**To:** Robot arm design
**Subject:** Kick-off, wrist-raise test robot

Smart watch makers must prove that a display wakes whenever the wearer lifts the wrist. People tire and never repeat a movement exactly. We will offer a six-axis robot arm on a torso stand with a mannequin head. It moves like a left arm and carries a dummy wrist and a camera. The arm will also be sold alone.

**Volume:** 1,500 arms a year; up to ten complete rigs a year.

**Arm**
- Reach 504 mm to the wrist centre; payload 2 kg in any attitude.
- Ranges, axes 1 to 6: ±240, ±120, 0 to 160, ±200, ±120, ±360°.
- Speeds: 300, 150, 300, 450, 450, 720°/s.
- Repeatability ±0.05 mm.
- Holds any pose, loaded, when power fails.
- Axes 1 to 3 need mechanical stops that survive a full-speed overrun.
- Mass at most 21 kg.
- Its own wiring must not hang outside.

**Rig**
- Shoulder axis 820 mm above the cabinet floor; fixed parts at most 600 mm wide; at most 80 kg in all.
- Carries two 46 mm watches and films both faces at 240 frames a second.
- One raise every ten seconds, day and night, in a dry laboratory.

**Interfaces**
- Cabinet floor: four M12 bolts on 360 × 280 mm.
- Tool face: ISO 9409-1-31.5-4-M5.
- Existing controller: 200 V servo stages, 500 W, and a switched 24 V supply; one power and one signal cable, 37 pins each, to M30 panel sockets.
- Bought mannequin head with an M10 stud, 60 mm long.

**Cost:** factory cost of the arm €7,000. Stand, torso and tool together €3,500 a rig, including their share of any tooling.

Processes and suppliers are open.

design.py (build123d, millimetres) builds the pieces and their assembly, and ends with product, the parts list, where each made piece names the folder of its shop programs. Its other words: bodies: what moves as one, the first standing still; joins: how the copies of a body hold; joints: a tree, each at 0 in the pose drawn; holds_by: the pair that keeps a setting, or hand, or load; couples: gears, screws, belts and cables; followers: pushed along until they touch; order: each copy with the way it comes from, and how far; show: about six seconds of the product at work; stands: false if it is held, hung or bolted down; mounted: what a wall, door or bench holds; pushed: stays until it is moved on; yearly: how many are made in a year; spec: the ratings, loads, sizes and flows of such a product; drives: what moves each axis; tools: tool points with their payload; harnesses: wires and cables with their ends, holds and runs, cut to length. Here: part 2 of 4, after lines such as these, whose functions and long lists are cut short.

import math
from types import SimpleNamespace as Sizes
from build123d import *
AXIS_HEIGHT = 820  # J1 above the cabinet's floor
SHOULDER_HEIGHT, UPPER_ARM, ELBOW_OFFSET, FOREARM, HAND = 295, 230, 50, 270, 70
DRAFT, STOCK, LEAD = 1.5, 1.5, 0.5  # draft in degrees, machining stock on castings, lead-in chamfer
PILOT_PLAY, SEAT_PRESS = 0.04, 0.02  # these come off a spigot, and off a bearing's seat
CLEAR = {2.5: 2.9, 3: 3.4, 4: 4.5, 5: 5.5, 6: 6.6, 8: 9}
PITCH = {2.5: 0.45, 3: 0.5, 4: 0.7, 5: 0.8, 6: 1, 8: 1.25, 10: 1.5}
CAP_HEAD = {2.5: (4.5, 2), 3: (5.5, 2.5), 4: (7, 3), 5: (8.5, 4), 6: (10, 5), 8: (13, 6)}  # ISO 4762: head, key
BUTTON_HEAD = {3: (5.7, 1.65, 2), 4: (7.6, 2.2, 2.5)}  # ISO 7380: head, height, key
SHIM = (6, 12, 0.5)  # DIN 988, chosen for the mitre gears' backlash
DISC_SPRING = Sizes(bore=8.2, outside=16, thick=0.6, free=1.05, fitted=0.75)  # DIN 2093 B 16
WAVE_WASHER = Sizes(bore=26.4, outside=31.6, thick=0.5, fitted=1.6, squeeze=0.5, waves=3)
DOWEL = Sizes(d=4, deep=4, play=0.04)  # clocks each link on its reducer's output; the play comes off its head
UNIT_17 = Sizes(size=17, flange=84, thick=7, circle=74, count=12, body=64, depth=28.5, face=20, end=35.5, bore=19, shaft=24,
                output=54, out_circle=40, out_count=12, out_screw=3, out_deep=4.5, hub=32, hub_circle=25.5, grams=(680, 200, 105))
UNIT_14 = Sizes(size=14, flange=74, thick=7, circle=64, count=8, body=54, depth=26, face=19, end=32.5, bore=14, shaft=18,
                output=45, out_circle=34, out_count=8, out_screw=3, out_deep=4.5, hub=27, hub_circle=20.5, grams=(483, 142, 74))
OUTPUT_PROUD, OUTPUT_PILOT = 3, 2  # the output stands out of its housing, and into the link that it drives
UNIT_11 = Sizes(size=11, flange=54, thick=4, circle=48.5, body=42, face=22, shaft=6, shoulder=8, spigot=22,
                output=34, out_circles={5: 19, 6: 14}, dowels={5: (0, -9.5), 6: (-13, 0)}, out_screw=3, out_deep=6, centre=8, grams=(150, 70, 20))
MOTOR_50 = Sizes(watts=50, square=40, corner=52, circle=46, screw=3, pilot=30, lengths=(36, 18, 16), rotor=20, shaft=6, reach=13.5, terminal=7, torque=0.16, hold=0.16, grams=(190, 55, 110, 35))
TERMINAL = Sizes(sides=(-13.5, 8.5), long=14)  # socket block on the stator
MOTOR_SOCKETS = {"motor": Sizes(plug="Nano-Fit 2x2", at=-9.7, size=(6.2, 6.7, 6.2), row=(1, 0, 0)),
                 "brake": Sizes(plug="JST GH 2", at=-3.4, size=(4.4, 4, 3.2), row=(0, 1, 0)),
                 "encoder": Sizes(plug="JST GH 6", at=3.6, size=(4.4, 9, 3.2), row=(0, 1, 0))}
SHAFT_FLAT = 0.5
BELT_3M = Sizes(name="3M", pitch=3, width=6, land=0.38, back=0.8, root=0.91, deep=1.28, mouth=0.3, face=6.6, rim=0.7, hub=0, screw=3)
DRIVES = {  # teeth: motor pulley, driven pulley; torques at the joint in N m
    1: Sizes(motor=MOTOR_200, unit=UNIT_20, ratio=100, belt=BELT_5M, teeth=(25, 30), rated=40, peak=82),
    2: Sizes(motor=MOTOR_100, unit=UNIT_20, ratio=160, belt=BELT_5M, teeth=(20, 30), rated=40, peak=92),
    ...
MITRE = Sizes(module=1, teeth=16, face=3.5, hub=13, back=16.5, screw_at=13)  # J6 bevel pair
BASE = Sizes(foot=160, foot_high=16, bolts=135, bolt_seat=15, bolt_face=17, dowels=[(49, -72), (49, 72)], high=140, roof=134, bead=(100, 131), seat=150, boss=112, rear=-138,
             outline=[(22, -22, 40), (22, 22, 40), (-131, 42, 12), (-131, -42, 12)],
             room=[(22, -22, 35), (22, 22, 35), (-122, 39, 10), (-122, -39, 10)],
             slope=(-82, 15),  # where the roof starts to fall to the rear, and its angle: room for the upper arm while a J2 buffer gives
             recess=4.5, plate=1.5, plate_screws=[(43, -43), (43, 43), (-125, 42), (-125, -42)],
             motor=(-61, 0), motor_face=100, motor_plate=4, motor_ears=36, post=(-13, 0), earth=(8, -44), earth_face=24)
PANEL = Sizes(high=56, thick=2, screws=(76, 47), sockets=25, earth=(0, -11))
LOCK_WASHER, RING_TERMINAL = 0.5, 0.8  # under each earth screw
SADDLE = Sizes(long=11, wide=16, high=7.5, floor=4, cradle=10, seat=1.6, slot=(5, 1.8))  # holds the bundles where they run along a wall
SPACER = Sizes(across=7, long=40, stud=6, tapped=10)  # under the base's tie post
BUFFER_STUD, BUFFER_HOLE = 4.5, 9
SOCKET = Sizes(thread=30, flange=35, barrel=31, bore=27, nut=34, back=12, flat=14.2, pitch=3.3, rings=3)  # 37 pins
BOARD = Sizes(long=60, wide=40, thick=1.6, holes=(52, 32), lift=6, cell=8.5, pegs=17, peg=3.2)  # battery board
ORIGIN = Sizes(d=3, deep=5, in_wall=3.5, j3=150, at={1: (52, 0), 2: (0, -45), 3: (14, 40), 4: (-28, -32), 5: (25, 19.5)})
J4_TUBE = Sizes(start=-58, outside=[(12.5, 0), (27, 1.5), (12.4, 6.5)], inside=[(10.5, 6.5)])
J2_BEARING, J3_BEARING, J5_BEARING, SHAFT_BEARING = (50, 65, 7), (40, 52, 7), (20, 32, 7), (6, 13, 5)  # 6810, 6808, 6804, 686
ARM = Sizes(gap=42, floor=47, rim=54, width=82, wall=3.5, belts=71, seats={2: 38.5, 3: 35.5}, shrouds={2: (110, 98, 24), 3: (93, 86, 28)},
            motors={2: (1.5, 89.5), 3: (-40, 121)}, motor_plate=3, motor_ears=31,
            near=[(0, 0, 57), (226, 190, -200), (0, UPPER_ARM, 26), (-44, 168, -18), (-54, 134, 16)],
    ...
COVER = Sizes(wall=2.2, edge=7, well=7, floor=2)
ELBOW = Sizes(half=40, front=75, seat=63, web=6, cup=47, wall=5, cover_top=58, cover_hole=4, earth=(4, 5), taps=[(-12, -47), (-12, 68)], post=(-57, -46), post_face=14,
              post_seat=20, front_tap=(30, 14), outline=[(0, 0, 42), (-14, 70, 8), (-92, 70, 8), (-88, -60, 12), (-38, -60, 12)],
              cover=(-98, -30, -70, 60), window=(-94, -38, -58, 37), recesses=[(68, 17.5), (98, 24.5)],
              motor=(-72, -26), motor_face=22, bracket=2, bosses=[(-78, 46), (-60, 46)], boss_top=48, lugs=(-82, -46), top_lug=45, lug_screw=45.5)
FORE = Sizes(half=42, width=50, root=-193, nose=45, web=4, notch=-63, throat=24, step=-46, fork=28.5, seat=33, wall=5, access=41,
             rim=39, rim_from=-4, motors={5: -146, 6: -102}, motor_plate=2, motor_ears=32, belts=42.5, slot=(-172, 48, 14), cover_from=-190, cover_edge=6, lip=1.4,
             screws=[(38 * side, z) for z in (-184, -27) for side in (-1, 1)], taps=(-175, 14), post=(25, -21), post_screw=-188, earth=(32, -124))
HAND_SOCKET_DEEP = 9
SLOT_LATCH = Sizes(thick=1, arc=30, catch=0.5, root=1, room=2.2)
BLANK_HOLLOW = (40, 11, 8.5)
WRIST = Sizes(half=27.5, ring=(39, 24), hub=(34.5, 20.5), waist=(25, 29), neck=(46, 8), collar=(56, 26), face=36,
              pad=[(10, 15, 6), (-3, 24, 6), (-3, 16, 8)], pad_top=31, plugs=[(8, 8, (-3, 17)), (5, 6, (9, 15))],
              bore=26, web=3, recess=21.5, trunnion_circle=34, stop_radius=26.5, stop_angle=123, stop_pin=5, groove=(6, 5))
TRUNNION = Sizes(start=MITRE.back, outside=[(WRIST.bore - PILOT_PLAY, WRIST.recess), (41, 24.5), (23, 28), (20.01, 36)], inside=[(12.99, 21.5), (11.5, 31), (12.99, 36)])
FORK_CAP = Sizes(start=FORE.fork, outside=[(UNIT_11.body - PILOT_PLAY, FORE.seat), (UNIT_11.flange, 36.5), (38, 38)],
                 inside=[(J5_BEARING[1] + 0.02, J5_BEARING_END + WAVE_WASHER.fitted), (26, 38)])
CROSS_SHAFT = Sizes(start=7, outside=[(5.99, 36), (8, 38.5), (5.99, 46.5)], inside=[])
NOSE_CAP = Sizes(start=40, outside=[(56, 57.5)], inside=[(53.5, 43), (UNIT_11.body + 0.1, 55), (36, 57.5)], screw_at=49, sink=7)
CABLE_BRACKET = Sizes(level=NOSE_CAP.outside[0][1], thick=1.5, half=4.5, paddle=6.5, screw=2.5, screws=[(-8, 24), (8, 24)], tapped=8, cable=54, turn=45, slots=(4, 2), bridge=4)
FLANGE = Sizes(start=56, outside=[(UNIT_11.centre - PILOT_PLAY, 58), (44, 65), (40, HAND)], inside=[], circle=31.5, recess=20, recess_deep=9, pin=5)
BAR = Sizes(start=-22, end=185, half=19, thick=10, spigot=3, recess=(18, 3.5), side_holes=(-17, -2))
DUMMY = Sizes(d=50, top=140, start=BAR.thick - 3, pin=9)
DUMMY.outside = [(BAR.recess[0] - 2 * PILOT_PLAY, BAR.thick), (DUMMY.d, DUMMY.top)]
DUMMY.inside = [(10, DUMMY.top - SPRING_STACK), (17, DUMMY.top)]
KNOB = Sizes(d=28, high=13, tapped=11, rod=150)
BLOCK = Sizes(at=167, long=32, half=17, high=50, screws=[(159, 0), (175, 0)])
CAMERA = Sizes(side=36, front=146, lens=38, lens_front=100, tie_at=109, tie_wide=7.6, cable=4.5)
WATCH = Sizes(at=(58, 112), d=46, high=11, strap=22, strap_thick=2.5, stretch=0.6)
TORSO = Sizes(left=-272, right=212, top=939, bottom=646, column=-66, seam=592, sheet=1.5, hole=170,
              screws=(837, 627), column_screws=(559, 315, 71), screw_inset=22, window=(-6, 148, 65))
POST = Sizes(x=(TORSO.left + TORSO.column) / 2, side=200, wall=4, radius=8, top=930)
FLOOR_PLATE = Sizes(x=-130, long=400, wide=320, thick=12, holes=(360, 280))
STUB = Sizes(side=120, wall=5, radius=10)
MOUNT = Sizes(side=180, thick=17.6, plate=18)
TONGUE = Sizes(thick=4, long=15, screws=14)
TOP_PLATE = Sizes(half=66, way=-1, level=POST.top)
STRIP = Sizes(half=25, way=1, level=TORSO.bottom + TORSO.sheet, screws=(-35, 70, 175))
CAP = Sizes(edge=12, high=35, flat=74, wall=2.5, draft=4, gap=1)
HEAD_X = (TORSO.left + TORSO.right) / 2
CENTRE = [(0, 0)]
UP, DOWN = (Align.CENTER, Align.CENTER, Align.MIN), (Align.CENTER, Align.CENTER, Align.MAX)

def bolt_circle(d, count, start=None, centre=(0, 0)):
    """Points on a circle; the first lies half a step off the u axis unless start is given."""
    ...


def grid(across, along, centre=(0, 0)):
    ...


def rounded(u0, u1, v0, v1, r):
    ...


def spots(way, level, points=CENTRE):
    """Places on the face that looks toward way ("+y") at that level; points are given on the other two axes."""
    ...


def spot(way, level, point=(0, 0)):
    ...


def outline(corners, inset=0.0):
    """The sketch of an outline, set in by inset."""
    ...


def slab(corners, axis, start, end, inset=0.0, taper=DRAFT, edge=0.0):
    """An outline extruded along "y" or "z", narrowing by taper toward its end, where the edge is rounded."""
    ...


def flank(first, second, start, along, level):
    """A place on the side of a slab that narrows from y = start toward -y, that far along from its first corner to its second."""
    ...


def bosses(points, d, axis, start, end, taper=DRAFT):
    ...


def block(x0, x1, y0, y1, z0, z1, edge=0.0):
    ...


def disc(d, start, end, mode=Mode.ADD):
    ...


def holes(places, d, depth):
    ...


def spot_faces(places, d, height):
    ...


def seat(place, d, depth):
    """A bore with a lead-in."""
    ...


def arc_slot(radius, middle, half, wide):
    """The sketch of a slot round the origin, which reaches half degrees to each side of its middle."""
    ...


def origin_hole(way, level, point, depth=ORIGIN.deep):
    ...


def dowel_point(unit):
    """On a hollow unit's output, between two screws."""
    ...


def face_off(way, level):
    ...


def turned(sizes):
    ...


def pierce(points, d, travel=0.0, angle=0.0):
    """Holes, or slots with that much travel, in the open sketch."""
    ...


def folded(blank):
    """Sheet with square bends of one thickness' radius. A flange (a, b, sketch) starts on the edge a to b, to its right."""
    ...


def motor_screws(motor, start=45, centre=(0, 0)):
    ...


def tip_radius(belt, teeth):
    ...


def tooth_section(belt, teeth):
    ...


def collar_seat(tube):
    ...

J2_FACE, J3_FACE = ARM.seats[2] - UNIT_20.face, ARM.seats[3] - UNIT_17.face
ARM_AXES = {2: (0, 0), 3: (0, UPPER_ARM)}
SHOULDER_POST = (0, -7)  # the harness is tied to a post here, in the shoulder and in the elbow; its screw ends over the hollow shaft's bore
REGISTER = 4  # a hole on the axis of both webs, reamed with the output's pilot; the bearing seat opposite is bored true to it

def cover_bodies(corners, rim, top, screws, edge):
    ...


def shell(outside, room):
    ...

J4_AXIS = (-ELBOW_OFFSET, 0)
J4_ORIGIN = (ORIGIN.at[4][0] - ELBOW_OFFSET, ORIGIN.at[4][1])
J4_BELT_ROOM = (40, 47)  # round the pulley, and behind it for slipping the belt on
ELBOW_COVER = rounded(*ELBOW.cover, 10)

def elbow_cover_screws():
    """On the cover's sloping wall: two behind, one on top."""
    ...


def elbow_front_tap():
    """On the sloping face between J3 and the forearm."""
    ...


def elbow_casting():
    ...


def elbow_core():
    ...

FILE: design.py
def make_elbow():
    e = ELBOW
    with BuildPart() as elbow:
        add(elbow_casting())
        add(elbow_core(), mode=Mode.SUBTRACT)
        face_off("+z", e.front)
        spot_faces(spots("+z", e.seat, [J4_AXIS]), UNIT_14.flange + 1, 20)
        seat(spot("+z", e.seat, J4_AXIS), UNIT_14.body, UNIT_14.depth + 1)
        holes(spots("+z", e.seat, [J4_AXIS]), *J4_BELT_ROOM)
        holes(spots("+z", e.seat, bolt_circle(UNIT_14.circle, UNIT_14.count, centre=J4_AXIS)), 3, 7)
        for d, level in e.recesses:
            spot_faces(spots("+y", level), d, e.half)
        seat(spot("+y", J3_FACE + OUTPUT_PILOT), UNIT_17.output, OUTPUT_PILOT)
        spot_faces(spots("-y", J3_FACE - e.web), e.cup, 3)
        holes(spots("+y", J3_FACE, bolt_circle(UNIT_17.out_circle, UNIT_17.out_count)), CLEAR[3], e.web)
        holes(spots("+y", J3_FACE, [SHOULDER_POST, e.earth]), 4, e.web)
        holes([spot("+y", J3_FACE, dowel_point(UNIT_17))], DOWEL.d, e.web)
        holes(spots("+y", J3_FACE), REGISTER, e.web)
        spot_faces([spot("-y", e.post_face, e.post)], e.post_seat, 3)
        holes([spot("-y", e.post_face, e.post)], 4, 9)
        holes(spots("-y", -e.half, e.taps) + [elbow_front_tap()], 3, 8)  # threads for the user's fittings
        origin_hole("-y", -e.half, ORIGIN.at[3], ORIGIN.in_wall)
        origin_hole("+z", e.front, J4_ORIGIN)
        seat(spot("-y", -e.half), J3_BEARING[1] - SEAT_PRESS, J3_BEARING[2])
        spot_faces(spots("-y", -e.boss_top, e.bosses), 14, 3)
        holes(spots("-y", -e.boss_top, e.bosses), 4, 9)
        for place in elbow_cover_screws():
            holes([place], 3, 13)
    return elbow.part


def elbow_cover_bodies():
    return cover_bodies(ELBOW_COVER, -ELBOW.half, -ELBOW.cover_top, [], COVER.edge)


def make_elbow_cover():
    with BuildPart() as cover:
        add(shell(*elbow_cover_bodies()))
        holes([p * Pos(0, 0, 1) for p in elbow_cover_screws()], ELBOW.cover_hole, 5)
    return cover.part


def j4_bracket_blank():
    """In the elbow's x and y, with the motor's face on z = 0."""
    (x, y), t = ELBOW.motor, ELBOW.bracket
    a, b = (x - 13, t - ELBOW.boss_top), (x + 21, t - ELBOW.boss_top)
    with BuildSketch() as base:
        Polygon(a, b, (x + 21, y + 5), (x + 5, y + 21), (x - 21, y + 21), (x - 21, y - 9), align=None)
        pierce([ELBOW.motor], MOTOR_50.pilot + 0.2)
    with BuildSketch() as foot:
        Rectangle(b[0] - a[0], 26, align=Align.MIN)
        pierce([(u - a[0], z - ELBOW.motor_face - 2 * t) for u, z in ELBOW.bosses], CLEAR[4], 3)
    return Sizes(base=base.sketch, flanges=[(a, b, foot.sketch)], thick=t, way=1)


def make_j4_motor_bracket():
    with BuildPart() as bracket:
        add(folded(j4_bracket_blank()))
        holes(spots("-z", 0, motor_screws(MOTOR_50, 135, ELBOW.motor)), CLEAR[3], ELBOW.bracket)
    return bracket.part


def make_j4_cable_tube():
    return turned(J4_TUBE)


# ---------------------------------------------------------------- forearm and wrist

J4_FACE = ELBOW.seat + UNIT_14.face - FOREARM
BAY_FLOOR = J4_FACE + FORE.wall + 1
FORE_SIDES = {5: 1, 6: -1}  # the side on which each belt runs
FORE_EARS = {n: [(-FORE.motor_ears, z), (FORE.motor_ears, z)] for n, z in FORE.motors.items()}
STOP_PIN = (0, -WRIST.stop_radius)


def six_of_eight(d):
    """A ring of screws without the two on the v axis, where the J5 belt or the mitre gear passes."""
    return [(u, v) for u, v in bolt_circle(d, 8, 0) if abs(u) > 1]


WRIST_FLANGE_SCREWS = six_of_eight(UNIT_11.circle)
WRIST_OUTPUT_SCREWS = {5: six_of_eight(UNIT_11.out_circles[5]), 6: bolt_circle(UNIT_11.out_circles[6], 6)}
CHEEK_SCREWS = {5: WRIST_FLANGE_SCREWS, 6: bolt_circle(UNIT_11.circle, 4)}


def forearm_outline(root):
    return [(0, 0, FORE.nose), (6 - FORE.nose, root + 6, 6), (FORE.nose - 6, root + 6, 6)]


def forearm_bay():
    return [(0, 0, FORE.nose), (9 - FORE.nose, J4_FACE + 10, 9), (FORE.nose - 9, J4_FACE + 10, 9)]


def forearm_tray():
    """The outline of the rim."""
    f, bay = FORE, forearm_bay()
    side = [(f.nose - 7, f.rim_from - 7, 7), (f.rim + 3.5, f.rim_from + 3, -3)]
    return [(0, 0, f.rim), *[(-x, z, r) for x, z, r in side[::-1]], *bay[1:], *side]


def nose_rebate():
    f, reach = FORE, FORE.nose + 10
    side = [(f.rim + 3.5, f.rim_from + 3, 3), (reach, f.rim_from + 3, 3), (reach, reach, 3)]
    return [(0, 0, -f.rim), *side, *[(-x, z, r) for x, z, r in side[::-1]]]


def forearm_casting():
    f = FORE
    with BuildPart() as casting:
        for way in (-1, 1):
            top, floor = way * (f.half + STOCK), way * (f.seat + 1)
            with BuildPart(mode=Mode.PRIVATE) as tray:
                add(slab(forearm_tray(), "y", top, floor, inset=f.wall - 0.5))
                add(bosses(f.screws, 11, "y", way * f.seat, top + way), mode=Mode.SUBTRACT)
            add(slab(forearm_outline(f.root - 2.5), "y", 0, top))
            add([tray.part, slab(nose_rebate(), "y", top, way * f.seat)], mode=Mode.SUBTRACT)
    return casting.part


def forearm_cores():
    """The motor bay, which reaches on beside the throat, and the gap of the fork, which leaves stock on both cheeks."""
    f, reach = FORE, FORE.nose + 25
    with BuildPart() as bay:
        add(slab(forearm_bay(), "y", -f.half - 20, f.half + 20, inset=f.wall, taper=0))
        face_off("+z", f.step - f.wall)
        add(block(-reach, reach, -f.throat - f.web, f.throat + f.web, f.notch - f.wall, 0, 3), mode=Mode.SUBTRACT)
        for n, way in FORE_SIDES.items():  # lugs of the cover screws, of the motor plates, and of the earth screw
            add(bosses(f.screws[:2], 11.5, "y", way * (f.seat - 3), way * (f.half + 20), taper=0), mode=Mode.SUBTRACT)
            for x, z in FORE_EARS[n] + [f.earth] * (way < 0):
                add(slab([(x, z, 4.5), (1.3 * x, z, 7)], "y", way * (f.seat - 9), way * (f.seat + 1), taper=0), mode=Mode.SUBTRACT)
    with BuildPart() as gap:
        add(block(-reach, reach, STOCK - f.fork, f.fork - STOCK, f.step + STOCK, reach, 1.5))
        add(block(-reach, reach, -f.throat, f.throat, f.notch, 0, 1.5))
        add(bosses(CENTRE, UNIT_11.body - 4, "y", -f.fork - 1, f.fork + 1, taper=0))  # thins what is bored out later
    return bay.part, gap.part


def fork_gap():
    return rounded(-FORE.nose - 15, FORE.nose + 15, -FORE.fork, FORE.fork, 11)


def motor_plate_seat(axis):
    z = FORE.motors[axis]
    return rounded(-FORE.motor_ears - 5, FORE.motor_ears + 5, z - 13, z + 13, 5.5)


def make_forearm():
    f = FORE
    with BuildPart() as forearm:
        add(forearm_casting())
        add(forearm_cores(), mode=Mode.SUBTRACT)
        add(slab(fork_gap(), "z", f.step, f.nose + 1, taper=0), mode=Mode.SUBTRACT)
        face_off("-z", f.root)
        holes(spots("-z", f.root), UNIT_14.body + 2, J4_FACE - OUTPUT_PILOT - f.root)
        seat(spot("-z", J4_FACE - OUTPUT_PILOT), UNIT_14.output, OUTPUT_PILOT)
        holes(spots("-z", J4_FACE), *collar_seat(J4_TUBE))
        holes(spots("-z", J4_FACE), J4_TUBE.outside[0][0], f.web)
        holes(spots("-z", J4_FACE, bolt_circle(UNIT_14.out_circle, UNIT_14.out_count)), CLEAR[3], f.web)
        holes([spot("-z", J4_FACE, dowel_point(UNIT_14))], DOWEL.d, f.web)
        holes(spots("-z", f.root, [f.post]), CLEAR[4], BAY_FLOOR - f.root)
        holes(spots("-z", f.root, [f.post]), 8, f.post_screw - f.root)
        origin_hole("-z", f.root, ORIGIN.at[4], BAY_FLOOR - f.root)
        holes(spots("+z", f.notch), f.access, f.notch - J4_FACE - f.web)  # the driver's way to the J4 screws
        for n, side in FORE_SIDES.items():
            way = "+y" if side > 0 else "-y"
            face_off(way, side * f.half)
            spot_faces(spots(way, side * f.seat), UNIT_11.flange + 5, 3)
            seat(spot(way, side * f.seat), UNIT_11.body, 6)
            holes(spots(way, side * f.seat, CHEEK_SCREWS[n]), 2.5, 6)
            add(slab(motor_plate_seat(n), "y", side * f.seat, side * f.half, taper=0), mode=Mode.SUBTRACT)
            holes(spots(way, side * f.seat, FORE_EARS[n]), 3, 9)
            holes(spots(way, side * f.half, f.screws), 3, 8)
        holes(spots("+y", f.seat, [STOP_PIN]), WRIST.stop_pin, 6)
        origin_hole("-y", -f.seat - 1, ORIGIN.at[5], 6)
        spot_faces(spots("-y", -f.seat, [f.earth]), 11, 3)
        holes(spots("-y", -f.seat, [f.earth]), 4, 9)
        holes(spots("+x", f.nose, [(side * f.taps[1], f.taps[0]) for side in (-1, 1)]), 4, 8)  # threads for the user's fittings
    return forearm.part


def forearm_cover_bodies():
    """Its nose stands over the cheek's rebate; a lip inside it shuts on the rim there."""
    f, corner = FORE, FORE.cover_edge + 1
    corners = [(0, 0, f.nose - 1)] + [(side * (f.nose - 1 - corner), f.cover_from + corner, corner) for side in (-1, 1)]
    outside, hollow = cover_bodies(corners, f.half, f.width, f.screws, f.cover_edge)
    with BuildPart() as room:
        add(hollow)
        add(shell(slab(nose_rebate(), "y", f.half, f.width, -f.lip, taper=-1), slab(nose_rebate(), "y", f.half, f.width, taper=1)), mode=Mode.SUBTRACT)
    z, long, wide = FORE.slot
    with BuildPart() as slotted:
        add(outside)
        ends = [(side * (long - wide) / 2, z, wide / 2) for side in (-1, 1)]
        add(slab(ends, "y", FORE.width - COVER.wall, FORE.width + 1, taper=-3), mode=Mode.SUBTRACT)
    return slotted.part, room.part


def make_forearm_cover():
    return shell(*forearm_cover_bodies())


def make_wrist_motor_plate():
    ears = FORE.motor_ears
    with BuildPart() as plate:
        with BuildSketch():
            half = [(ears, -2, 4.5), (ears, 2, 4.5), (16, 16, 4.5), (-16, 16, 4.5)]
            add(outline(half + [(-u, -v, r) for u, v, r in half]))
            pierce(CENTRE, MOTOR_50.pilot + 0.2)
            pierce(bolt_circle(MOTOR_50.circle, 4), CLEAR[3])
            pierce([(-ears, 0), (ears, 0)], CLEAR[3], 3, 90)
        extrude(amount=FORE.motor_plate)
    return plate.part


J5_FACE = FORE.seat + UNIT_11.thick - UNIT_11.face


def wrist_casting():
    w, slope = WRIST, math.tan(math.radians(2 * DRAFT))
    (ring, ring_face), (hub, hub_face), (ends, middle) = w.ring, w.hub, w.waist
    side = [(ends, hub_face - (hub - ends) * slope), (hub, hub_face), (hub, ring_face - (ring - hub) * slope), (ring, ring_face),
            (ring, w.half + 3), (0, w.half + 3)]
    collar, start = w.collar[0] / 2, w.collar[1]
    stock = rounded(-w.half - 2, w.half + 2, -ring - 5, w.face + 2, 2)
    pad = Plane.YZ * slab(w.pad, "z", 0, w.pad_top, inset=-w.pad_top * slope, taper=2 * DRAFT, edge=1)
    with BuildPart() as casting:
        with BuildSketch():
            with BuildLine():
                Polyline(*side, *[(r, -y) for r, y in side[::-1]])
                ThreePointArc(side[0], (middle, 0), (ends, -side[0][1]))
            make_face()
            fillet([v for v in vertices() if abs(v.X - ends) < 0.01], 2)
        revolve(axis=Axis.Y)
        disc(*w.neck, w.face)
        with BuildSketch(Plane.XZ):
            Polygon((0, start - collar / 2), (collar, start), (collar, ring), (0, ring), align=None)
        revolve(axis=Axis.Z)
        add(pad)
        add(Plane.YZ * (slab(stock, "z", 0, ring + 1) + slab(stock, "z", 0, -ring - 1)), mode=Mode.INTERSECT)  # draft on the faces that are machined
    return casting.part


def wrist_cores():
    """The gear room, with its prints through trunnion side and collar, and the room of the J5 reducer."""
    w, out = WRIST, WRIST.half + 25
    with BuildPart() as room:
        add(bosses(CENTRE, w.bore - 2 * STOCK, "y", -out, J5_FACE - w.web - STOCK, taper=0))
        add(bosses(CENTRE, UNIT_11.body - 2 * STOCK, "y", -out, -w.recess - STOCK, taper=0))
        disc(UNIT_11.spigot - 2 * STOCK, 0, w.face + 25)
    return room.part, *bosses(CENTRE, UNIT_11.body - 2 * STOCK, "y", J5_FACE + OUTPUT_PILOT + STOCK, out, taper=0)


def grease_way(point):
    return [spot("+x", WRIST.pad_top, point)]


def make_wrist_housing():
    w, unit = WRIST, UNIT_11
    with BuildPart() as wrist:
        add(wrist_casting())
        for way, level in (("+y", w.half), ("-y", -w.half), ("+z", w.face)):
            face_off(way, level)
        seat(spot("+z", w.face), unit.spigot, w.face)
        holes(spots("+z", w.face, WRIST_FLANGE_SCREWS), 2.5, 8)
        holes(spots("+y", w.half), unit.body + 1, w.half - J5_FACE - OUTPUT_PILOT)
        seat(spot("+y", J5_FACE + OUTPUT_PILOT), unit.output, OUTPUT_PILOT)
        holes(spots("+y", J5_FACE, WRIST_OUTPUT_SCREWS[5]), CLEAR[3], w.web)
        holes([spot("+y", J5_FACE, unit.dowels[5])], DOWEL.d, w.web)
        origin_hole("-y", -w.half, ORIGIN.at[5])
        holes(spots("-y", -w.half), unit.body, w.half - w.recess)
        seat(spot("-y", -w.recess), w.bore, w.recess + J5_FACE - w.web)
        holes(spots("-y", -w.recess, bolt_circle(w.trunnion_circle, 4)), 2.5, 7)
        with BuildSketch(Plane.XZ.offset(-w.half)):  # the stop pin runs in this groove
            add(arc_slot(w.stop_radius, -90, w.stop_angle, w.groove[0]))
        extrude(amount=w.groove[1], mode=Mode.SUBTRACT)
        for d, length, point in w.plugs:
            holes(grease_way(point), d, length + 3)
            holes(grease_way(point), round(d - PITCH[d], 1), w.pad_top - 3)
    return wrist.part


def make_trunnion():
    with BuildPart() as trunnion:
        add(turned(TRUNNION))
        holes(spots("-z", WRIST.recess, bolt_circle(WRIST.trunnion_circle, 4)), CLEAR[2.5], 3)
    return trunnion.part


def make_fork_cap():
    with BuildPart() as cap:
        add(turned(FORK_CAP))
        holes(spots("-z", FORE.seat, CHEEK_SCREWS[6]), CLEAR[2.5], 5)
    return cap.part


CROSS_SHAFT_FLATS = (MITRE.screw_at, FORE.belts)


def make_cross_shaft():
    with BuildPart() as shaft:
        add(turned(CROSS_SHAFT))
        for z in CROSS_SHAFT_FLATS:  # for the set screws
            add(block(UNIT_11.shaft / 2 - SHAFT_FLAT, 5, -5, 5, z - 2.5, z + 2.5), mode=Mode.SUBTRACT)
    return shaft.part


def make_nose_cap():
    with BuildPart() as cap:
        add(turned(NOSE_CAP))
        with Locations(spot("+x", NOSE_CAP.outside[0][0] / 2, (0, NOSE_CAP.screw_at))):
            CounterSinkHole(1.5, NOSE_CAP.sink / 2, 9, 90)
        holes(spots("+z", CABLE_BRACKET.level, CABLE_BRACKET.screws), CABLE_BRACKET.screw, CABLE_BRACKET.tapped)
    return cap.part


def make_cable_bracket():
    b = CABLE_BRACKET
    x, y = b.screws[1]
    side = [(x + 3.5, y - 1, 3), (b.half + 3, y + 6.5, -3), (b.half + 3, b.cable - b.paddle, -3)]
    with BuildPart() as bracket:
        with BuildSketch():
            add(outline([(0, 0, -FLANGE.outside[1][0] / 2 - 0.5), *side, (0, b.cable, b.paddle), *[(-u, v, r) for u, v, r in side[::-1]]]))
            pierce(b.screws, CLEAR[b.screw])
            with Locations(Pos(0, b.cable) * Rot(0, 0, -b.turn)), GridLocations(0, b.bridge + b.slots[1], 1, 2):
                SlotOverall(*b.slots, mode=Mode.SUBTRACT)  # for the tie
        extrude(amount=b.thick)
    return bracket.part


def make_tool_flange():
    with BuildPart() as flange:
        add(turned(FLANGE))
        seat(spot("+z", HAND), FLANGE.recess, FLANGE.recess_deep)  # 6 deep above the screw heads
        holes(spots("+z", HAND - FLANGE.recess_deep, WRIST_OUTPUT_SCREWS[6]), CLEAR[3], 3)
        holes([spot("-z", FLANGE.outside[0][1], UNIT_11.dowels[6])], DOWEL.d, DOWEL.deep + 1)
        holes(spots("+z", HAND, bolt_circle(FLANGE.circle, 4)), 5, 12)
        holes(spots("+z", HAND, [(FLANGE.circle / 2, 0)]), FLANGE.pin, 7)
    return flange.part


# ---------------------------------------------------------------- tool

BAR_SIDE_HOLES = spots("-y", -BAR.half, [(x, BAR.thick / 2) for x in BAR.side_holes])
DUMMY_PIN_HOLE = spots("-z", BAR.thick, [(FLANGE.circle / 2, 0)]), FLANGE.pin + 0.1, DUMMY.pin


def bar_outline():
    return rounded(BAR.start, BAR.end, -BAR.half, BAR.half, 2)


def make_tool_bar():
    with BuildPart() as bar:
        add(slab(bar_outline(), "z", 0, BAR.thick, taper=0))
        disc(FLANGE.recess - PILOT_PLAY, -BAR.spigot, 0)
        chamfer(bar.faces().sort_by(Axis.Z)[0].edges(), LEAD)
        seat(spot("+z", BAR.thick), *BAR.recess)
        holes(spots("+z", BAR.thick), 8, BAR.thick + BAR.spigot)
        holes(BAR_SIDE_HOLES, 3, 4)
        holes(spots("+z", BAR.thick, bolt_circle(FLANGE.circle, 4)), 10, 5.5)
        holes(spots("+z", BAR.thick, bolt_circle(FLANGE.circle, 4)), CLEAR[5], BAR.thick)
        holes(spots("+z", BAR.thick, [(FLANGE.circle / 2, 0)]), FLANGE.pin + 0.1, BAR.thick)
        holes(spots("+z", BAR.thick, BLOCK.screws), CLEAR[4], BAR.thick)
    return bar.part


def make_camera_block():
    with BuildPart() as spacer:
        add(block(BLOCK.at - BLOCK.long / 2, BLOCK.at + BLOCK.long / 2, -BLOCK.half, BLOCK.half, 0, BLOCK.high))
        holes(spots("+z", BLOCK.high, BLOCK.screws), CLEAR[4], BLOCK.high)
    return spacer.part


def make_dummy_wrist():
    with BuildPart() as dummy:
        add(turned(DUMMY))
        holes(*DUMMY_PIN_HOLE)
    return dummy.part


# ---------------------------------------------------------------- stand and torso

SCREW_LINES = (TORSO.left + TORSO.screw_inset, TORSO.column - TORSO.screw_inset)
STUB_START = POST.x + POST.side / 2
STUB_LENGTH = -MOUNT.thick - STUB_START
NECK_HIGH = TORSO.top + CAP.high - CAP.wall - POST.top - TONGUE.thick
NECK_BOSS = Sizes(start=0, outside=[(60, NECK_HIGH)], inside=[(10.5, NECK_HIGH)])
END_WALL = TORSO.right - TORSO.sheet
STRIP_SCREWS = [(x, side * TONGUE.screws) for side in (-1, 1) for x in STRIP.screws]


def square_tube(sizes, length):
    with BuildPart() as tube:
        with BuildSketch():
            RectangleRounded(sizes.side, sizes.side, sizes.radius)
            RectangleRounded(sizes.side - 2 * sizes.wall, sizes.side - 2 * sizes.wall, sizes.radius - sizes.wall, mode=Mode.SUBTRACT)
        extrude(amount=length)
    return tube.part


def post_holes():
    points = [(x - POST.x, z - FLOOR_PLATE.thick) for x in SCREW_LINES for z in TORSO.screws + TORSO.column_screws]
    return spots("-y", -POST.side / 2, points) + spots("+y", POST.side / 2, points)


def make_post():
    with BuildPart() as post:
        add(square_tube(POST, POST.top - FLOOR_PLATE.thick))
        holes(post_holes(), 4, POST.wall)
    return post.part


def make_stub():
    return square_tube(STUB, STUB_LENGTH)


def make_floor_plate():
    with BuildPart() as plate:
        with BuildSketch():
            RectangleRounded(FLOOR_PLATE.long, FLOOR_PLATE.wide, 15)
            pierce(grid(*FLOOR_PLATE.holes), 14)
            pierce([(POST.x - FLOOR_PLATE.x, 0)], 120)
        extrude(amount=FLOOR_PLATE.thick)
    return plate.part


def mounting_plate_blank():
    with BuildSketch() as blank:
        RectangleRounded(MOUNT.side, MOUNT.side, 10)
        pierce(CENTRE, 80)
    return blank.sketch


def make_mounting_plate():
    with BuildPart() as plate:
        extrude(mounting_plate_blank(), amount=-MOUNT.thick)
        holes(spots("+z", 0, grid(BASE.bolts, BASE.bolts)), 8, MOUNT.thick)
        holes(spots("+z", 0, BASE.dowels), 6, MOUNT.thick)
    return plate.part


def tongued_blank(sizes, start, stud_holes=()):
    end = END_WALL - 2 * TONGUE.thick
    with BuildSketch() as base:
        Polygon((start, -sizes.half), (end, -sizes.half), (end, sizes.half), (start, sizes.half), align=None)
        if stud_holes:
            pierce(stud_holes, 12)
    with BuildSketch() as tongue:
        Rectangle(2 * sizes.half, TONGUE.long, align=Align.MIN)
    return Sizes(base=base.sketch, thick=TONGUE.thick, way=sizes.way, flanges=[((end, -sizes.half), (end, sizes.half), tongue.sketch)])


def tongue_middle(sizes):
    return TONGUE.thick / 2 + sizes.way * (1.5 * TONGUE.thick + TONGUE.long / 2)


def tongue_screws(sizes):
    return spots("+x", END_WALL, [(side * TONGUE.screws, tongue_middle(sizes)) for side in (-1, 1)])


END_SCREWS = [sizes.level + tongue_middle(sizes) for sizes in (TOP_PLATE, STRIP)]


def top_plate_blank():
    return tongued_blank(TOP_PLATE, STUB_START - POST.side, [(HEAD_X, 0)])


def make_top_plate():
    with BuildPart() as plate:
        add(folded(top_plate_blank()))
        holes(tongue_screws(TOP_PLATE), 4, TONGUE.thick)
    return plate.part


def make_joining_strip():
    with BuildPart() as strip:
        add(folded(tongued_blank(STRIP, STUB_START)))
        holes(tongue_screws(STRIP) + spots("-z", 0, STRIP_SCREWS), 4, TONGUE.thick)
    return strip.part


def make_neck_boss():
    return turned(NECK_BOSS)


def cap_body(inset):
    """The sloping shoulders, about the middle of their rim."""
    half, deep = (TORSO.right - TORSO.left) / 2, POST.side / 2 + TORSO.sheet
    with BuildPart() as body:
        add(slab(rounded(-half, half, -deep, deep, 8), "z", CAP.gap, CAP.high + 1, inset, taper=CAP.draft))
        with BuildSketch(Plane.XZ) as gable:
            ridge = [(half + 1, -1), (half + 1, CAP.edge - inset), (CAP.flat, CAP.high - inset)]
            Polygon(*ridge, *[(-x, z) for x, z in ridge[::-1]], align=None)
            fillet(gable.vertices().group_by(Axis.Y)[-1], 30)
        extrude(amount=deep + 1, both=True, mode=Mode.INTERSECT)
        fillet([e for e in body.edges() if e.bounding_box().min.Z > 1 and (abs(e.center().Y) > 1 or abs(e.center().X) > half - 10)], 5.5 - inset)
    return body.part


def make_shoulder_cap():
    with BuildPart() as cap:
        add(shell(cap_body(0), cap_body(CAP.wall)))
        holes(spots("+z", CAP.high), 11, CAP.wall)
    return cap.part


def torso_blank(way):
    """In the product's x and z. The front half (way -1) folds back; the rear half has the window of the arm's connector box."""
    t = TORSO.sheet
    left, right, bottom, deep = TORSO.left + 2 * t, TORSO.right - 2 * t, TORSO.bottom + 2 * t, POST.side / 2 - t - 0.5
    inner = TORSO.column - 2 * t - 1
    with BuildSketch() as base:
        Polygon((left + 1, TORSO.seam + 1), (inner, TORSO.seam + 1), (inner, bottom), (right, bottom), (right, TORSO.top), (left, TORSO.top),
                (left, bottom), (left + 1, bottom), align=None)
        pierce([(x, z) for x in SCREW_LINES for z in TORSO.screws], 5)
        if way > 0:
            add(outline(rounded(*TORSO.window[:2], AXIS_HEIGHT - TORSO.window[2], AXIS_HEIGHT + TORSO.window[2], 5)), mode=Mode.SUBTRACT)
    with BuildSketch() as shut_side:
        Rectangle(TORSO.top - bottom, deep, align=Align.MIN)
    with BuildSketch() as arm_side:
        Rectangle(TORSO.top - bottom - 1, deep, align=Align.MIN)
        pierce([(AXIS_HEIGHT - bottom - 1, deep + 0.5)], TORSO.hole)
        pierce([(z - bottom - 1, deep + 0.5 - TONGUE.screws) for z in END_SCREWS], 5)
    with BuildSketch() as underside:
        Rectangle(right - TORSO.column - 2, deep, align=Align.MIN)
        pierce([(x - TORSO.column - 1, deep + 0.5 - TONGUE.screws) for x in STRIP.screws], 5)
    return Sizes(base=base.sketch, thick=t, way=way, flanges=[((TORSO.column + 1, bottom), (right - 1, bottom), underside.sketch),
                                                             ((right, bottom + 1), (right, TORSO.top), arm_side.sketch),
                                                             ((left, TORSO.top), (left, bottom), shut_side.sketch)])


def make_torso_front():
    return folded(torso_blank(-1))


def make_torso_back():
    return folded(torso_blank(1))


def column_blank():
    t, low = TORSO.sheet, FLOOR_PLATE.thick + 8
    half, deep = (TORSO.column - TORSO.left) / 2 - 2 * t, POST.side / 2 - t - 0.5
    with BuildSketch() as base:
        Polygon((-half, low), (half, low), (half, TORSO.seam), (-half, TORSO.seam), align=None)
        pierce([(x - POST.x, z) for x in SCREW_LINES for z in TORSO.column_screws], 5)
    high, tall = TORSO.seam - low, TORSO.bottom - low  # the sides run on up to the torso
    side = [(0, 0), (high, 0), (high, t), (tall, t), (tall, deep), (0, deep)]
    with BuildSketch() as right:
        Polygon(*side, align=None)
    with BuildSketch() as left:
        Polygon(*[(high - u, v) for u, v in side[::-1]], align=None)
    return Sizes(base=base.sketch, thick=t, way=1, flanges=[((half, low), (half, TORSO.seam), right.sketch), ((-half, TORSO.seam), (-half, low), left.sketch)])


def make_column_panel():
    return folded(column_blank())


# ---------------------------------------------------------------- bought parts

def hexagon(across, start, end, mode=Mode.ADD):
    with BuildSketch(Plane.XY.offset(start)) as sketch:
        RegularPolygon(across / 2, 6, major_radius=False)
    extrude(sketch.sketch, amount=end - start, mode=mode)


def make_cap_screw(d, length):
    head, key = CAP_HEAD[d]
    with BuildPart() as screw:
        add(turned(Sizes(start=-length, outside=[(d, 0), (head, d)], inside=[])))
        hexagon(key, d / 2, d, Mode.SUBTRACT)
    return screw.part


def make_button_screw(d, length):
    head, high, key = BUTTON_HEAD[d]
    with BuildPart() as screw:
        with BuildSketch(Plane.XZ):
            with BuildLine():
                Polyline((0.6 * key, high), (0, high), (0, -length), (d / 2, -length), (d / 2, 0), (head / 2, 0), (head / 2, 0.3))
                RadiusArc((0.6 * key, high), (head / 2, 0.3), 0.6 * head)
            make_face()
        revolve(axis=Axis.Z)
        hexagon(key, 0.5, high, Mode.SUBTRACT)
    return screw.part


def make_set_screw(d, length):
    with BuildPart() as screw:
        disc(d, -length, 0)
        hexagon(d / 2, -1.5, 0, Mode.SUBTRACT)
    return screw.part


def make_earth_lock_washer():
    with BuildPart() as washer:
        with BuildSketch():
            Circle(4)
            pierce(CENTRE, 4.3)
            pierce(bolt_circle(8, 11), 1.2)
        extrude(amount=LOCK_WASHER)
    return washer.part


def make_pin(d, length):
    return turned(Sizes(start=0, outside=[(d, length)], inside=[]))


def make_diamond_pin(d, length, head, play=0.0):
    """Its head locates along x only."""
    with BuildPart() as pin:
        add(make_pin(d, length))
        with BuildSketch(mode=Mode.PRIVATE) as diamond:
            Polygon((0.7 * d, 0), (0, 0.43 * d), (-0.7 * d, 0), (0, -0.43 * d), align=None)
            Circle((d - play) / 2, mode=Mode.INTERSECT)
        with BuildSketch(Plane.XY.offset(length - head)):
            Circle(d)
            add(diamond.sketch, mode=Mode.SUBTRACT)
        extrude(amount=head, mode=Mode.SUBTRACT)
    return pin.part


def make_washer(bore, outside, thick):
    with BuildPart() as washer:
        disc(outside, 0, thick)
        disc(bore, 0, thick, Mode.SUBTRACT)
    return washer.part


def make_disc_spring():
    """Unloaded, with its inner rim on z = 0."""
    s = DISC_SPRING
    with BuildPart() as spring:
        with BuildSketch(Plane.XZ):
            Polygon((s.bore / 2, 0), (s.outside / 2, s.free - s.thick), (s.outside / 2, s.free), (s.bore / 2, s.thick), align=None)
        revolve(axis=Axis.Z)
    return spring.part


def make_wave_washer():
    """About its middle, and higher than it sits."""
    w = WAVE_WASHER
    wave = (w.fitted + w.squeeze - w.thick) / 2
    rims = [Edge.make_spline([(x, y, wave * math.cos(w.waves * math.atan2(y, x)) - w.thick / 2) for x, y in bolt_circle(d, 36, 0)], periodic=True)
            for d in (w.bore, w.outside)]
    with BuildPart() as washer:
        extrude(Face.make_surface_from_curves(*rims), amount=w.thick, dir=(0, 0, 1))
    return washer.part


def make_nut_m4():
    with BuildPart() as nut:  # ISO 4032
        hexagon(7, 0, 3.2)
        disc(4, 0, 3.2, Mode.SUBTRACT)
    return nut.part


def make_lock_nut_m10():
    with BuildPart() as nut:  # ISO 7040
        hexagon(16, 0, 8.4)
        disc(15, 8.4, 11.4)
        disc(10, 0, 11.4, Mode.SUBTRACT)
    return nut.part


def make_bearing_ring(sizes, outer):
    bore, outside, wide = sizes
    race, groove, play = bore + (outside - bore) / 3, (outside - bore) / 12, 0.05
    with BuildPart() as ring:
        add(turned(Sizes(start=0, outside=[(outside if outer else race, wide)], inside=[(race + 2 * play if outer else bore, wide)])))
        with Locations((0, 0, wide / 2)):
            Torus(race / 2, groove - play * outer, mode=Mode.ADD if outer else Mode.SUBTRACT)
    return ring.part


def make_hollow_housing(unit):
    with BuildPart() as case:
        add(turned(Sizes(start=-unit.depth, outside=[(unit.body, 0), (unit.flange, unit.thick), (unit.body, unit.face - OUTPUT_PROUD)],
                         inside=[(unit.shaft + 0.2, 2), (unit.output + 0.2, unit.face - OUTPUT_PROUD)])))
        holes(spots("+z", unit.thick, bolt_circle(unit.circle, unit.count)), 3.5, unit.thick)
    return case.part

def output_taps(axis):
    unit = DRIVES[axis].unit
    return spots("+z", unit.face, WRIST_OUTPUT_SCREWS[axis] if unit is UNIT_11 else bolt_circle(unit.out_circle, unit.out_count)), unit.out_screw, unit.out_deep


def output_dowel(axis):
    unit = DRIVES[axis].unit
    return spot("+z", unit.face, unit.dowels[axis] if unit is UNIT_11 else dowel_point(unit))


def input_taps(unit):
    return spots("-z", -unit.end, bolt_circle(unit.hub_circle, 6)), 3, 5.5


def make_hollow_output(axis):
    unit = DRIVES[axis].unit
    with BuildPart() as output:
        add(turned(Sizes(start=2.1, outside=[(unit.output, unit.face)], inside=[(unit.shaft + 0.9, unit.face)])))
        holes(*output_taps(axis))
        holes([output_dowel(axis)], DOWEL.d, DOWEL.deep)
    return output.part


def make_hollow_input(unit):
    with BuildPart() as shaft:
        add(turned(Sizes(start=-unit.end, outside=[(unit.hub, -unit.depth - 0.1), (unit.shaft, unit.face - 1)], inside=[(unit.bore, unit.face - 1)])))
        holes(*input_taps(unit))
    return shaft.part


WRIST_SPIGOTS = {5: 1, 6: 14}  # how far the input bearing's housing stands out
WRIST_SHAFTS = {5: FORE.belts + 4 - FORE.seat - UNIT_11.thick, 6: WRIST.face - CROSS_SHAFT.start}
WRIST_SHOULDERS = {5: WRIST_SHAFTS[5] - BELT_3M.face - 2 * BELT_3M.rim, 6: WRIST.face - MITRE.back - SHIM[2]}  # they set the pulley and the mitre gear


def make_wrist_unit_housing(axis):
    unit, top = UNIT_11, UNIT_11.face - OUTPUT_PROUD
    with BuildPart() as case:
        add(turned(Sizes(start=-WRIST_SPIGOTS[axis], outside=[(unit.spigot, 0), (unit.flange, unit.thick), (unit.body, top)],
                         inside=[(unit.shoulder + 0.1, 3), (28, 10), (unit.output + 0.2, top)])))
        holes(spots("+z", unit.thick, WRIST_FLANGE_SCREWS), CLEAR[2.5], unit.thick)
    return case.part


def make_wrist_unit_output(axis):
    with BuildPart() as output:
        add(turned(Sizes(start=10.1, outside=[(UNIT_11.output, UNIT_11.face)], inside=[])))
        holes(spots("+z", UNIT_11.face), UNIT_11.centre, 3)
        holes(*output_taps(axis))
        holes([output_dowel(axis)], DOWEL.d, DOWEL.deep)
    return output.part


def make_wrist_unit_input(axis):
    with BuildPart() as shaft:
        disc(UNIT_11.shaft, -WRIST_SHAFTS[axis], 0)
        disc(UNIT_11.shoulder, -WRIST_SHOULDERS[axis], 4)
        disc(27.8, 3.1, 9.9)  # wave generator
        add(block(UNIT_11.shaft / 2 - SHAFT_FLAT, 5, -5, 5, -WRIST_SHAFTS[axis], 8 - WRIST_SHAFTS[axis]), mode=Mode.SUBTRACT)
    return shaft.part


def motor_taps(motor):
    return spots("+z", 0, bolt_circle(motor.circle, 4)), motor.screw, 2.5 * motor.screw


def motor_socket(motor, socket):
    """Its mouth, which looks toward the tail."""
    return spot("-z", -motor.lengths[0], ((motor.square + motor.terminal) / 2, socket.at))


def make_motor_stator(motor):
    long, half = motor.lengths[0], motor.square / 2
    with BuildPart() as stator:
        with BuildSketch():
            Rectangle(motor.square, motor.square)
            Circle(motor.corner / 2, mode=Mode.INTERSECT)
        extrude(amount=-long)
        disc(motor.pilot, 0, 2)
        add(block(half, half + motor.terminal, *TERMINAL.sides, -long, TERMINAL.long - long))
        for socket in MOTOR_SOCKETS.values():
            with Locations(motor_socket(motor, socket)):
                Box(*socket.size, align=DOWN, mode=Mode.SUBTRACT)
        disc(motor.shaft + 0.1, -long, 2, Mode.SUBTRACT)
        disc(motor.rotor + 0.8, 6 - long, -8, Mode.SUBTRACT)
        holes(*motor_taps(motor))
    return stator.part


def make_motor_rotor(motor):
    stator, brake, _ = motor.lengths
    with BuildPart() as rotor:
        disc(motor.shaft, -stator - brake - 6, motor.reach)
        disc(motor.rotor, 6.2 - stator, -8.2)
        disc(motor.square - 12, -stator - 6, -stator - 3)  # brake disc
        disc(24, -stator - brake - 6, -stator - brake - 5)  # code disc
        add(block(motor.shaft / 2 - SHAFT_FLAT, 10, -10, 10, 4, motor.reach), mode=Mode.SUBTRACT)
    return rotor.part


def make_motor_brake(motor):
    top = -motor.lengths[0]
    return turned(Sizes(start=top - motor.lengths[1], outside=[(motor.square - 1, top)],
                        inside=[(motor.shaft + 1, top - 6.3), (motor.square - 10, top - 2.7), (motor.shaft + 1, top)]))


def make_motor_encoder(motor):
    tail = -sum(motor.lengths)
    with BuildPart() as cap:
        disc(motor.square - 3, tail, tail + motor.lengths[2])
        fillet(cap.faces().sort_by(Axis.Z)[0].edges(), 3)
        disc(27, tail + 8, 0, Mode.SUBTRACT)
    return cap.part


def pulley_screw(belt, teeth, bore):
    """The place and length of a small pulley's set screw: in its hub, or between its teeth."""
    length = belt.screw + 1
    level = -belt.face / 2 - belt.rim - belt.hub / 2 if belt.hub else 0
    return spot("+x", bore / 2 - SHAFT_FLAT + length, (0, level)), length


def make_small_pulley(belt, teeth, bore, flanges=(-1, 1)):
    """About the middle of its belt."""
    tip, half = 2 * tip_radius(belt, teeth), belt.face / 2
    with BuildPart() as pulley:
        extrude(tooth_section(belt, teeth), amount=half, both=True)
        for way in flanges:
            disc(tip + 3.5, way * half, way * (half + belt.rim))
        if belt.hub:
            disc(bore + 12, -half - belt.rim - belt.hub, -half)
        place, length = pulley_screw(belt, teeth, bore)
        spot_faces([place * Pos(0, 0, -length - 1)], belt.screw, 15)
        disc(bore, -20, 20, Mode.SUBTRACT)
    return pulley.part


def belt_run(axis):
    """Pitch radii of the motor's and the driven pulley, their distance, the slant of the runs, and the belt's teeth."""
    drive = DRIVES[axis]
    span = {1: math.hypot(*BASE.motor), 4: math.dist(ELBOW.motor, J4_AXIS), **{n: -z for n, z in FORE.motors.items()},
            **{n: math.dist(p, ARM_AXES[n]) for n, p in ARM.motors.items()}}[axis]
    r1, r2 = (n * drive.belt.pitch / math.tau for n in drive.teeth)
    slant = math.asin((r1 - r2) / span)
    length = 2 * span * math.cos(slant) + r1 * (math.pi + 2 * slant) + r2 * (math.pi - 2 * slant)
    return r1, r2, span, slant, round(length / drive.belt.pitch)


def make_belt(axis):
    """The motor's pulley on the origin, the driven one along x."""
    belt, teeth = DRIVES[axis].belt, DRIVES[axis].teeth
    r1, r2, span, slant, _ = belt_run(axis)
    wheels, ahead = [(0, 0, r1), (span, 0, r2)], 90 - math.degrees(slant)
    run = span * math.cos(slant)
    places = [Pos(x, 0) * Rot(0, 0, turn) * Pos(r - belt.land, 0) for (x, _, r), n, way in zip(wheels, teeth, (-1, 1))
              for turn in (360 * k / n for k in range(n)) if way * (math.cos(math.radians(turn)) - math.sin(slant)) > 0]
    first, last = (belt.pitch * (way * ahead * n / 360 % 1) for n, way in zip(teeth, (1, -1)))  # from each pulley to the run's nearest tooth
    count = round((run - first - last) / belt.pitch)
    places += [Rot(0, 0, side * ahead) * Pos(r1 - belt.land, -side * (first + (run - first - last) * k / count)) for side in (-1, 1) for k in range(count + 1)]
    with BuildPart() as loop:
        with BuildSketch():
            add(outline(wheels, -belt.back))
            add(outline(wheels, belt.land - 0.02), mode=Mode.SUBTRACT)
            with Locations(*places):
                root, tip, high = 0.9 * belt.root, 0.4 * belt.root, 0.85 * belt.deep
                Polygon((0.2, root), (-high, tip), (-high, -tip), (0.2, -root), align=None)
        extrude(amount=belt.width / 2, both=True)
    return loop.part


def make_mitre_gear():
    """The cones' apex on the origin."""
    m, pitch_r = MITRE.module, MITRE.module * MITRE.teeth / 2
    inner = 1 - MITRE.face / (pitch_r * math.sqrt(2))

    def flank(height, across, size):
        return Vector(pitch_r + height / math.sqrt(2), across, pitch_r - height / math.sqrt(2)) * size

    half = [(-1.5 * m, 0.72 * m), (-0.5 * m, 0.78 * m), (0, 0.7 * m), (0.5 * m, 0.5 * m), (0.95 * m, 0.25 * m)]
    tooth = Solid.make_loft([Wire.make_polygon([flank(h, -w, size) for h, w in half] + [flank(h, w, size) for h, w in half[::-1]]) for size in (1, inner)], True)
    heel, toe = flank(-1.25 * m, 0, 1), flank(-1.25 * m, 0, inner)
    with BuildPart() as gear:
        with BuildSketch(Plane.XZ):
            bore, back = UNIT_11.shaft / 2, MITRE.back
            Polygon((bore, toe.Z), (toe.X, toe.Z), (heel.X, heel.Z), (MITRE.hub / 2, heel.Z + 1), (MITRE.hub / 2, back - 0.5), (4, back - 0.5), (4, back), (bore, back), align=None)
        revolve(axis=Axis.Z)
        with PolarLocations(0, MITRE.teeth):
            add(tooth)
        spot_faces(spots("+x", 0, [(0, MITRE.screw_at)]), 3, MITRE.hub)
    return gear.part


def make_post_spacer():
    with BuildPart() as spacer:
        hexagon(SPACER.across, 0, SPACER.long)
        disc(4, -SPACER.stud, 0)
        holes(spots("+z", SPACER.long), 4, SPACER.tapped)
    return spacer.part


def make_buffer(d, high):
    with BuildPart() as buffer:
        disc(d, 0, high)
        fillet(buffer.faces().sort_by(Axis.Z)[-1].edges(), 1)
        disc(4, -BUFFER_STUD, 0)
    return buffer.part


def make_hole_plug():
    r, wall = FORE.access / 2, FORE.wall
    with BuildPart() as cap:
        with BuildSketch(Plane.XZ):
            Polygon((0, 0), (r - 1.2, 0), (r - 1.2, -wall - 1.5), (r - 0.3, -wall - 1.5), (r + 0.35, -wall - 0.1), (r, -wall - 0.1), (r, 0), (r + 2, 0),
                    (r + 1.5, 1.2), (0, 1.2), align=None)
        revolve(axis=Axis.Z)
        with PolarLocations(r, 8):  # slits between its catches
            Box(4, 6, wall + 2, align=DOWN, mode=Mode.SUBTRACT)
    return cap.part


SOCKET_PINS = [p for ring in range(SOCKET.rings, 0, -1) for p in bolt_circle(2 * ring * SOCKET.pitch, 6 * ring, 0)] + CENTRE


def make_panel_socket():
    s = SOCKET
    with BuildPart() as socket:
        add(turned(Sizes(start=-s.back, outside=[(s.thread, 0), (s.flange, 3), (s.barrel, 17)], inside=[])))
        add(block(-10, 10, s.flat, s.thread, -s.back, 0), mode=Mode.SUBTRACT)
        disc(s.bore, 6, 17, Mode.SUBTRACT)
        with Locations(*spots("+z", 6, SOCKET_PINS)):
            Cylinder(0.5, 7, align=UP)
    return socket.part


def make_socket_nut():
    return turned(Sizes(start=0, outside=[(SOCKET.nut, 4)], inside=[(SOCKET.thread, 4)]))


def make_standoff():
    with BuildPart() as standoff:
        disc(4.2, 0, PANEL.thick + BOARD.lift)
        disc(3, 0, 20, Mode.SUBTRACT)
    return standoff.part


def make_slot_insert(socket):
    """The hand signal socket, or the blank in its place; the cover's face is z = 0."""
    (_, long, wide), deep, latch, play = FORE.slot, HAND_SOCKET_DEEP, SLOT_LATCH, 0.1
    foot, tip, root = (wide - play) / 2, wide / 2 + latch.catch, latch.root - deep
    with BuildPart() as arm:
        with BuildSketch(Plane.XZ.rotated((0, 0, -latch.arc / 2))):
            Polygon((foot - latch.thick, root), (foot, root), (tip, -COVER.wall), (tip - latch.thick, -COVER.wall), align=None)
        revolve(axis=Axis.Z, revolution_arc=latch.arc)
    with BuildPart() as insert:
        for grow, start, end in ((2, 0, 0.8), (-play, -deep, 0)):
            with BuildSketch(Plane.XY.offset(start)):
                SlotOverall(long + grow, wide + grow)
            extrude(amount=end - start)
        for place in PolarLocations((long - wide) / 2, 2):
            add(place * block(foot - latch.room, tip, -tip, tip, root, 0.5 - COVER.wall), mode=Mode.SUBTRACT)
            add(place * arm.part)
        if socket:
            add(block(-4.5, 4.5, -2.2, 2.2, -deep, 3.2 - deep), mode=Mode.SUBTRACT)  # JST GH 6
            add(block(-9, 9, -3, 3, -4, 1), mode=Mode.SUBTRACT)
        else:
            with BuildSketch(Plane.XY.offset(-deep)):
                SlotOverall(*BLANK_HOLLOW[:2])
            extrude(amount=BLANK_HOLLOW[2], mode=Mode.SUBTRACT)
    return insert.part


def make_label(long, wide):
    with BuildPart() as label:
        with BuildSketch():
            RectangleRounded(wide, long, 1.5)
        extrude(amount=0.3)
    return label.part


def make_wrist_knob():
    with BuildPart() as knob:
        with BuildSketch():
            RegularPolygon(KNOB.d / 2 + 0.5, 7)
            fillet(vertices(), 5)
        extrude(amount=KNOB.high)
        fillet(knob.faces().sort_by(Axis.Z)[-1].edges(), 2.5)
        disc(8, 0, KNOB.tapped, Mode.SUBTRACT)
    return knob.part


def make_wrist_rod():
    return make_pin(8, KNOB.rod)


def make_watch():
    """Its back on z = 0."""
    with BuildPart() as watch:
        disc(WATCH.d, 0, WATCH.high)
        chamfer(watch.edges().filter_by(GeomType.CIRCLE), 2)
        disc(WATCH.d - 12, WATCH.high - 1, WATCH.high, Mode.SUBTRACT)
        with Locations(*[Rot(0, 0, turn) * spot("+x", WATCH.d / 2 - 1, (0, WATCH.high / 2)) for turn in (-30, 30)]):
            Cylinder(2.2, 3.5, align=UP)
    return watch.part


def make_watch_glass():
    with BuildPart() as glass:
        disc(WATCH.d - 12, WATCH.high - 1, WATCH.high)
    return glass.part


def make_watch_strap():
    r = DUMMY.d / 2
    with BuildPart() as strap:
        with BuildSketch():
            add(outline([(0, 0, r + WATCH.strap_thick), (r + 0.5, -19, 2), (r + 0.5, 19, 2)]))
            Polygon((-r, 0), (-r - WATCH.strap_thick, 2), (-r - 9, -35), (-r - 9 + WATCH.strap_thick, -35), align=None)  # loose end
            Circle(r - WATCH.stretch, mode=Mode.SUBTRACT)
        extrude(amount=WATCH.strap / 2, both=True)
    return strap.part


LENS_Z = BAR.thick + BLOCK.high + CAMERA.side / 2
CAMERA_BACK = CAMERA.front + CAMERA.side + 2
CAMERA_TAPS = spots("-z", BAR.thick + BLOCK.high, BLOCK.screws), 4, 7
CABLE_IN_TIE = (8, -CAMERA.cable / 2)
CAMERA_SOCKET = spot("+x", CAMERA_BACK, (0, LENS_Z + 8))


def make_camera():
    """In the flange's frame."""
    half = CAMERA.side / 2
    with BuildPart() as camera:
        add(block(CAMERA.front, CAMERA_BACK, -half - 2, half + 2, LENS_Z - half, LENS_Z + half, 2))
        holes(*CAMERA_TAPS)
        holes(spots("-x", CAMERA.front, [(0, LENS_Z)]), 25.4, 5)  # C mount
        with Locations(CAMERA_SOCKET):
            Box(12, 4, 6, align=DOWN, mode=Mode.SUBTRACT)
    return camera.part


def make_lens():
    long = CAMERA.front - CAMERA.lens_front
    with BuildPart() as lens:
        add(turned(Sizes(start=-4, outside=[(25.4, 0), (31, 12), (29, 15), (33, 26), (CAMERA.lens, long - 5), (CAMERA.lens + 4, long)], inside=[])))
        disc(CAMERA.lens - 4, long - 4, long, Mode.SUBTRACT)
        with Locations(*[Rot(0, 0, -120) * spot("+x", r, (0, z)) for r, z in ((15, 9), (18.5, 30))]):  # thumb screws of iris and focus
            Cylinder(1.5, 3.5, align=UP)
    return lens.part


def make_camera_plug():
    with BuildPart() as plug:
        add(block(-6, 6, -2.02, 2.02, -6, 0))
        add(block(-10, 10, -4.5, 4.5, 0, 18, 1.5))
        disc(8.5, 18, 28)
    return plug.part


def lens_loop():
    """Round the lens, the bar and the cable, in the flange's y and z."""
    return [(0, LENS_Z, CAMERA.lens / 2), (0.2 - BAR.half, 0.2, 0.3), (*CABLE_IN_TIE, CAMERA.cable / 2), (BAR.half - 0.2, 0.2, 0.3)]


def make_lens_tie():
    with BuildPart() as tie:
        with BuildSketch():
            add(outline(lens_loop(), -1.5))
            with Locations((1 - BAR.half, -5)):
                Rectangle(5, 10)
            add(outline(lens_loop()), mode=Mode.SUBTRACT)
        extrude(amount=CAMERA.tie_wide / 2, both=True)
    return tie.part


def make_lens_tape():
    with BuildPart() as tape:
        with BuildSketch():
            add(outline(lens_loop(), -4.5))
            add(outline(lens_loop(), -1.5), mode=Mode.SUBTRACT)
            Rectangle(60, 2 * (LENS_Z - 14), mode=Mode.SUBTRACT)
        extrude(amount=CAMERA.tie_wide / 2, both=True)
    return tape.part


def make_tie_saddle():
    """The bundles lie along y."""
    s = SADDLE
    with BuildPart() as saddle:
        add(block(-s.wide / 2, s.wide / 2, -s.long / 2, s.long / 2, 0, s.high))
        add(block(-s.cradle / 2, s.cradle / 2, -s.long, s.long, s.floor, s.high), mode=Mode.SUBTRACT)
        fillet(saddle.edges().filter_by(Axis.Y).group_by(Axis.Z)[-1], 1)
        add(block(-s.wide, s.wide, -s.slot[0] / 2, s.slot[0] / 2, s.floor, s.floor + s.slot[1]), mode=Mode.SUBTRACT)
        disc(CLEAR[4], 0, s.seat, Mode.SUBTRACT)
        disc(8, s.seat, s.floor, Mode.SUBTRACT)
    return saddle.part


def make_tie_mount():
    with BuildPart() as mount:
        add(block(-7, 7, -7, 7, 0, 1.5))
        add(block(-4, 4, -3, 3, 1.5, 4.5))
        add(block(-2, 2, -3, 3, 1.5, 3.2), mode=Mode.SUBTRACT)
    return mount.part


def row_at(rows, z):
    """The row at a height, on smooth curves through the given rows that never overshoot them."""
    def slope(k, i):
        rates = [(b[i] - a[i]) / (b[0] - a[0]) for a, b in zip(rows, rows[1:])][max(k - 1, 0):k + 1]
        return 2 * rates[0] * rates[-1] / (rates[0] + rates[-1]) if rates[0] * rates[-1] > 0 else 0

    k = sum(row[0] < z for row in rows[1:-1])
    step = rows[k + 1][0] - rows[k][0]
    t = (z - rows[k][0]) / step
    return [a + (b - a) * t * t * (3 - 2 * t) + step * t * (1 - t) * ((1 - t) * slope(k, i) - t * slope(k + 1, i)) for i, (a, b) in enumerate(zip(rows[k], rows[k + 1]))]


def relief(swellings, x, z):
    total = 0
    for u, v, wide, high, slant, out in swellings:
        off = complex(math.hypot(x, 2) - math.hypot(u, 2), z - v) * 1j ** (-slant / 90)
        total += out * math.exp(-(off.real / wide) ** 2 - (off.imag / high) ** 2)
    return total
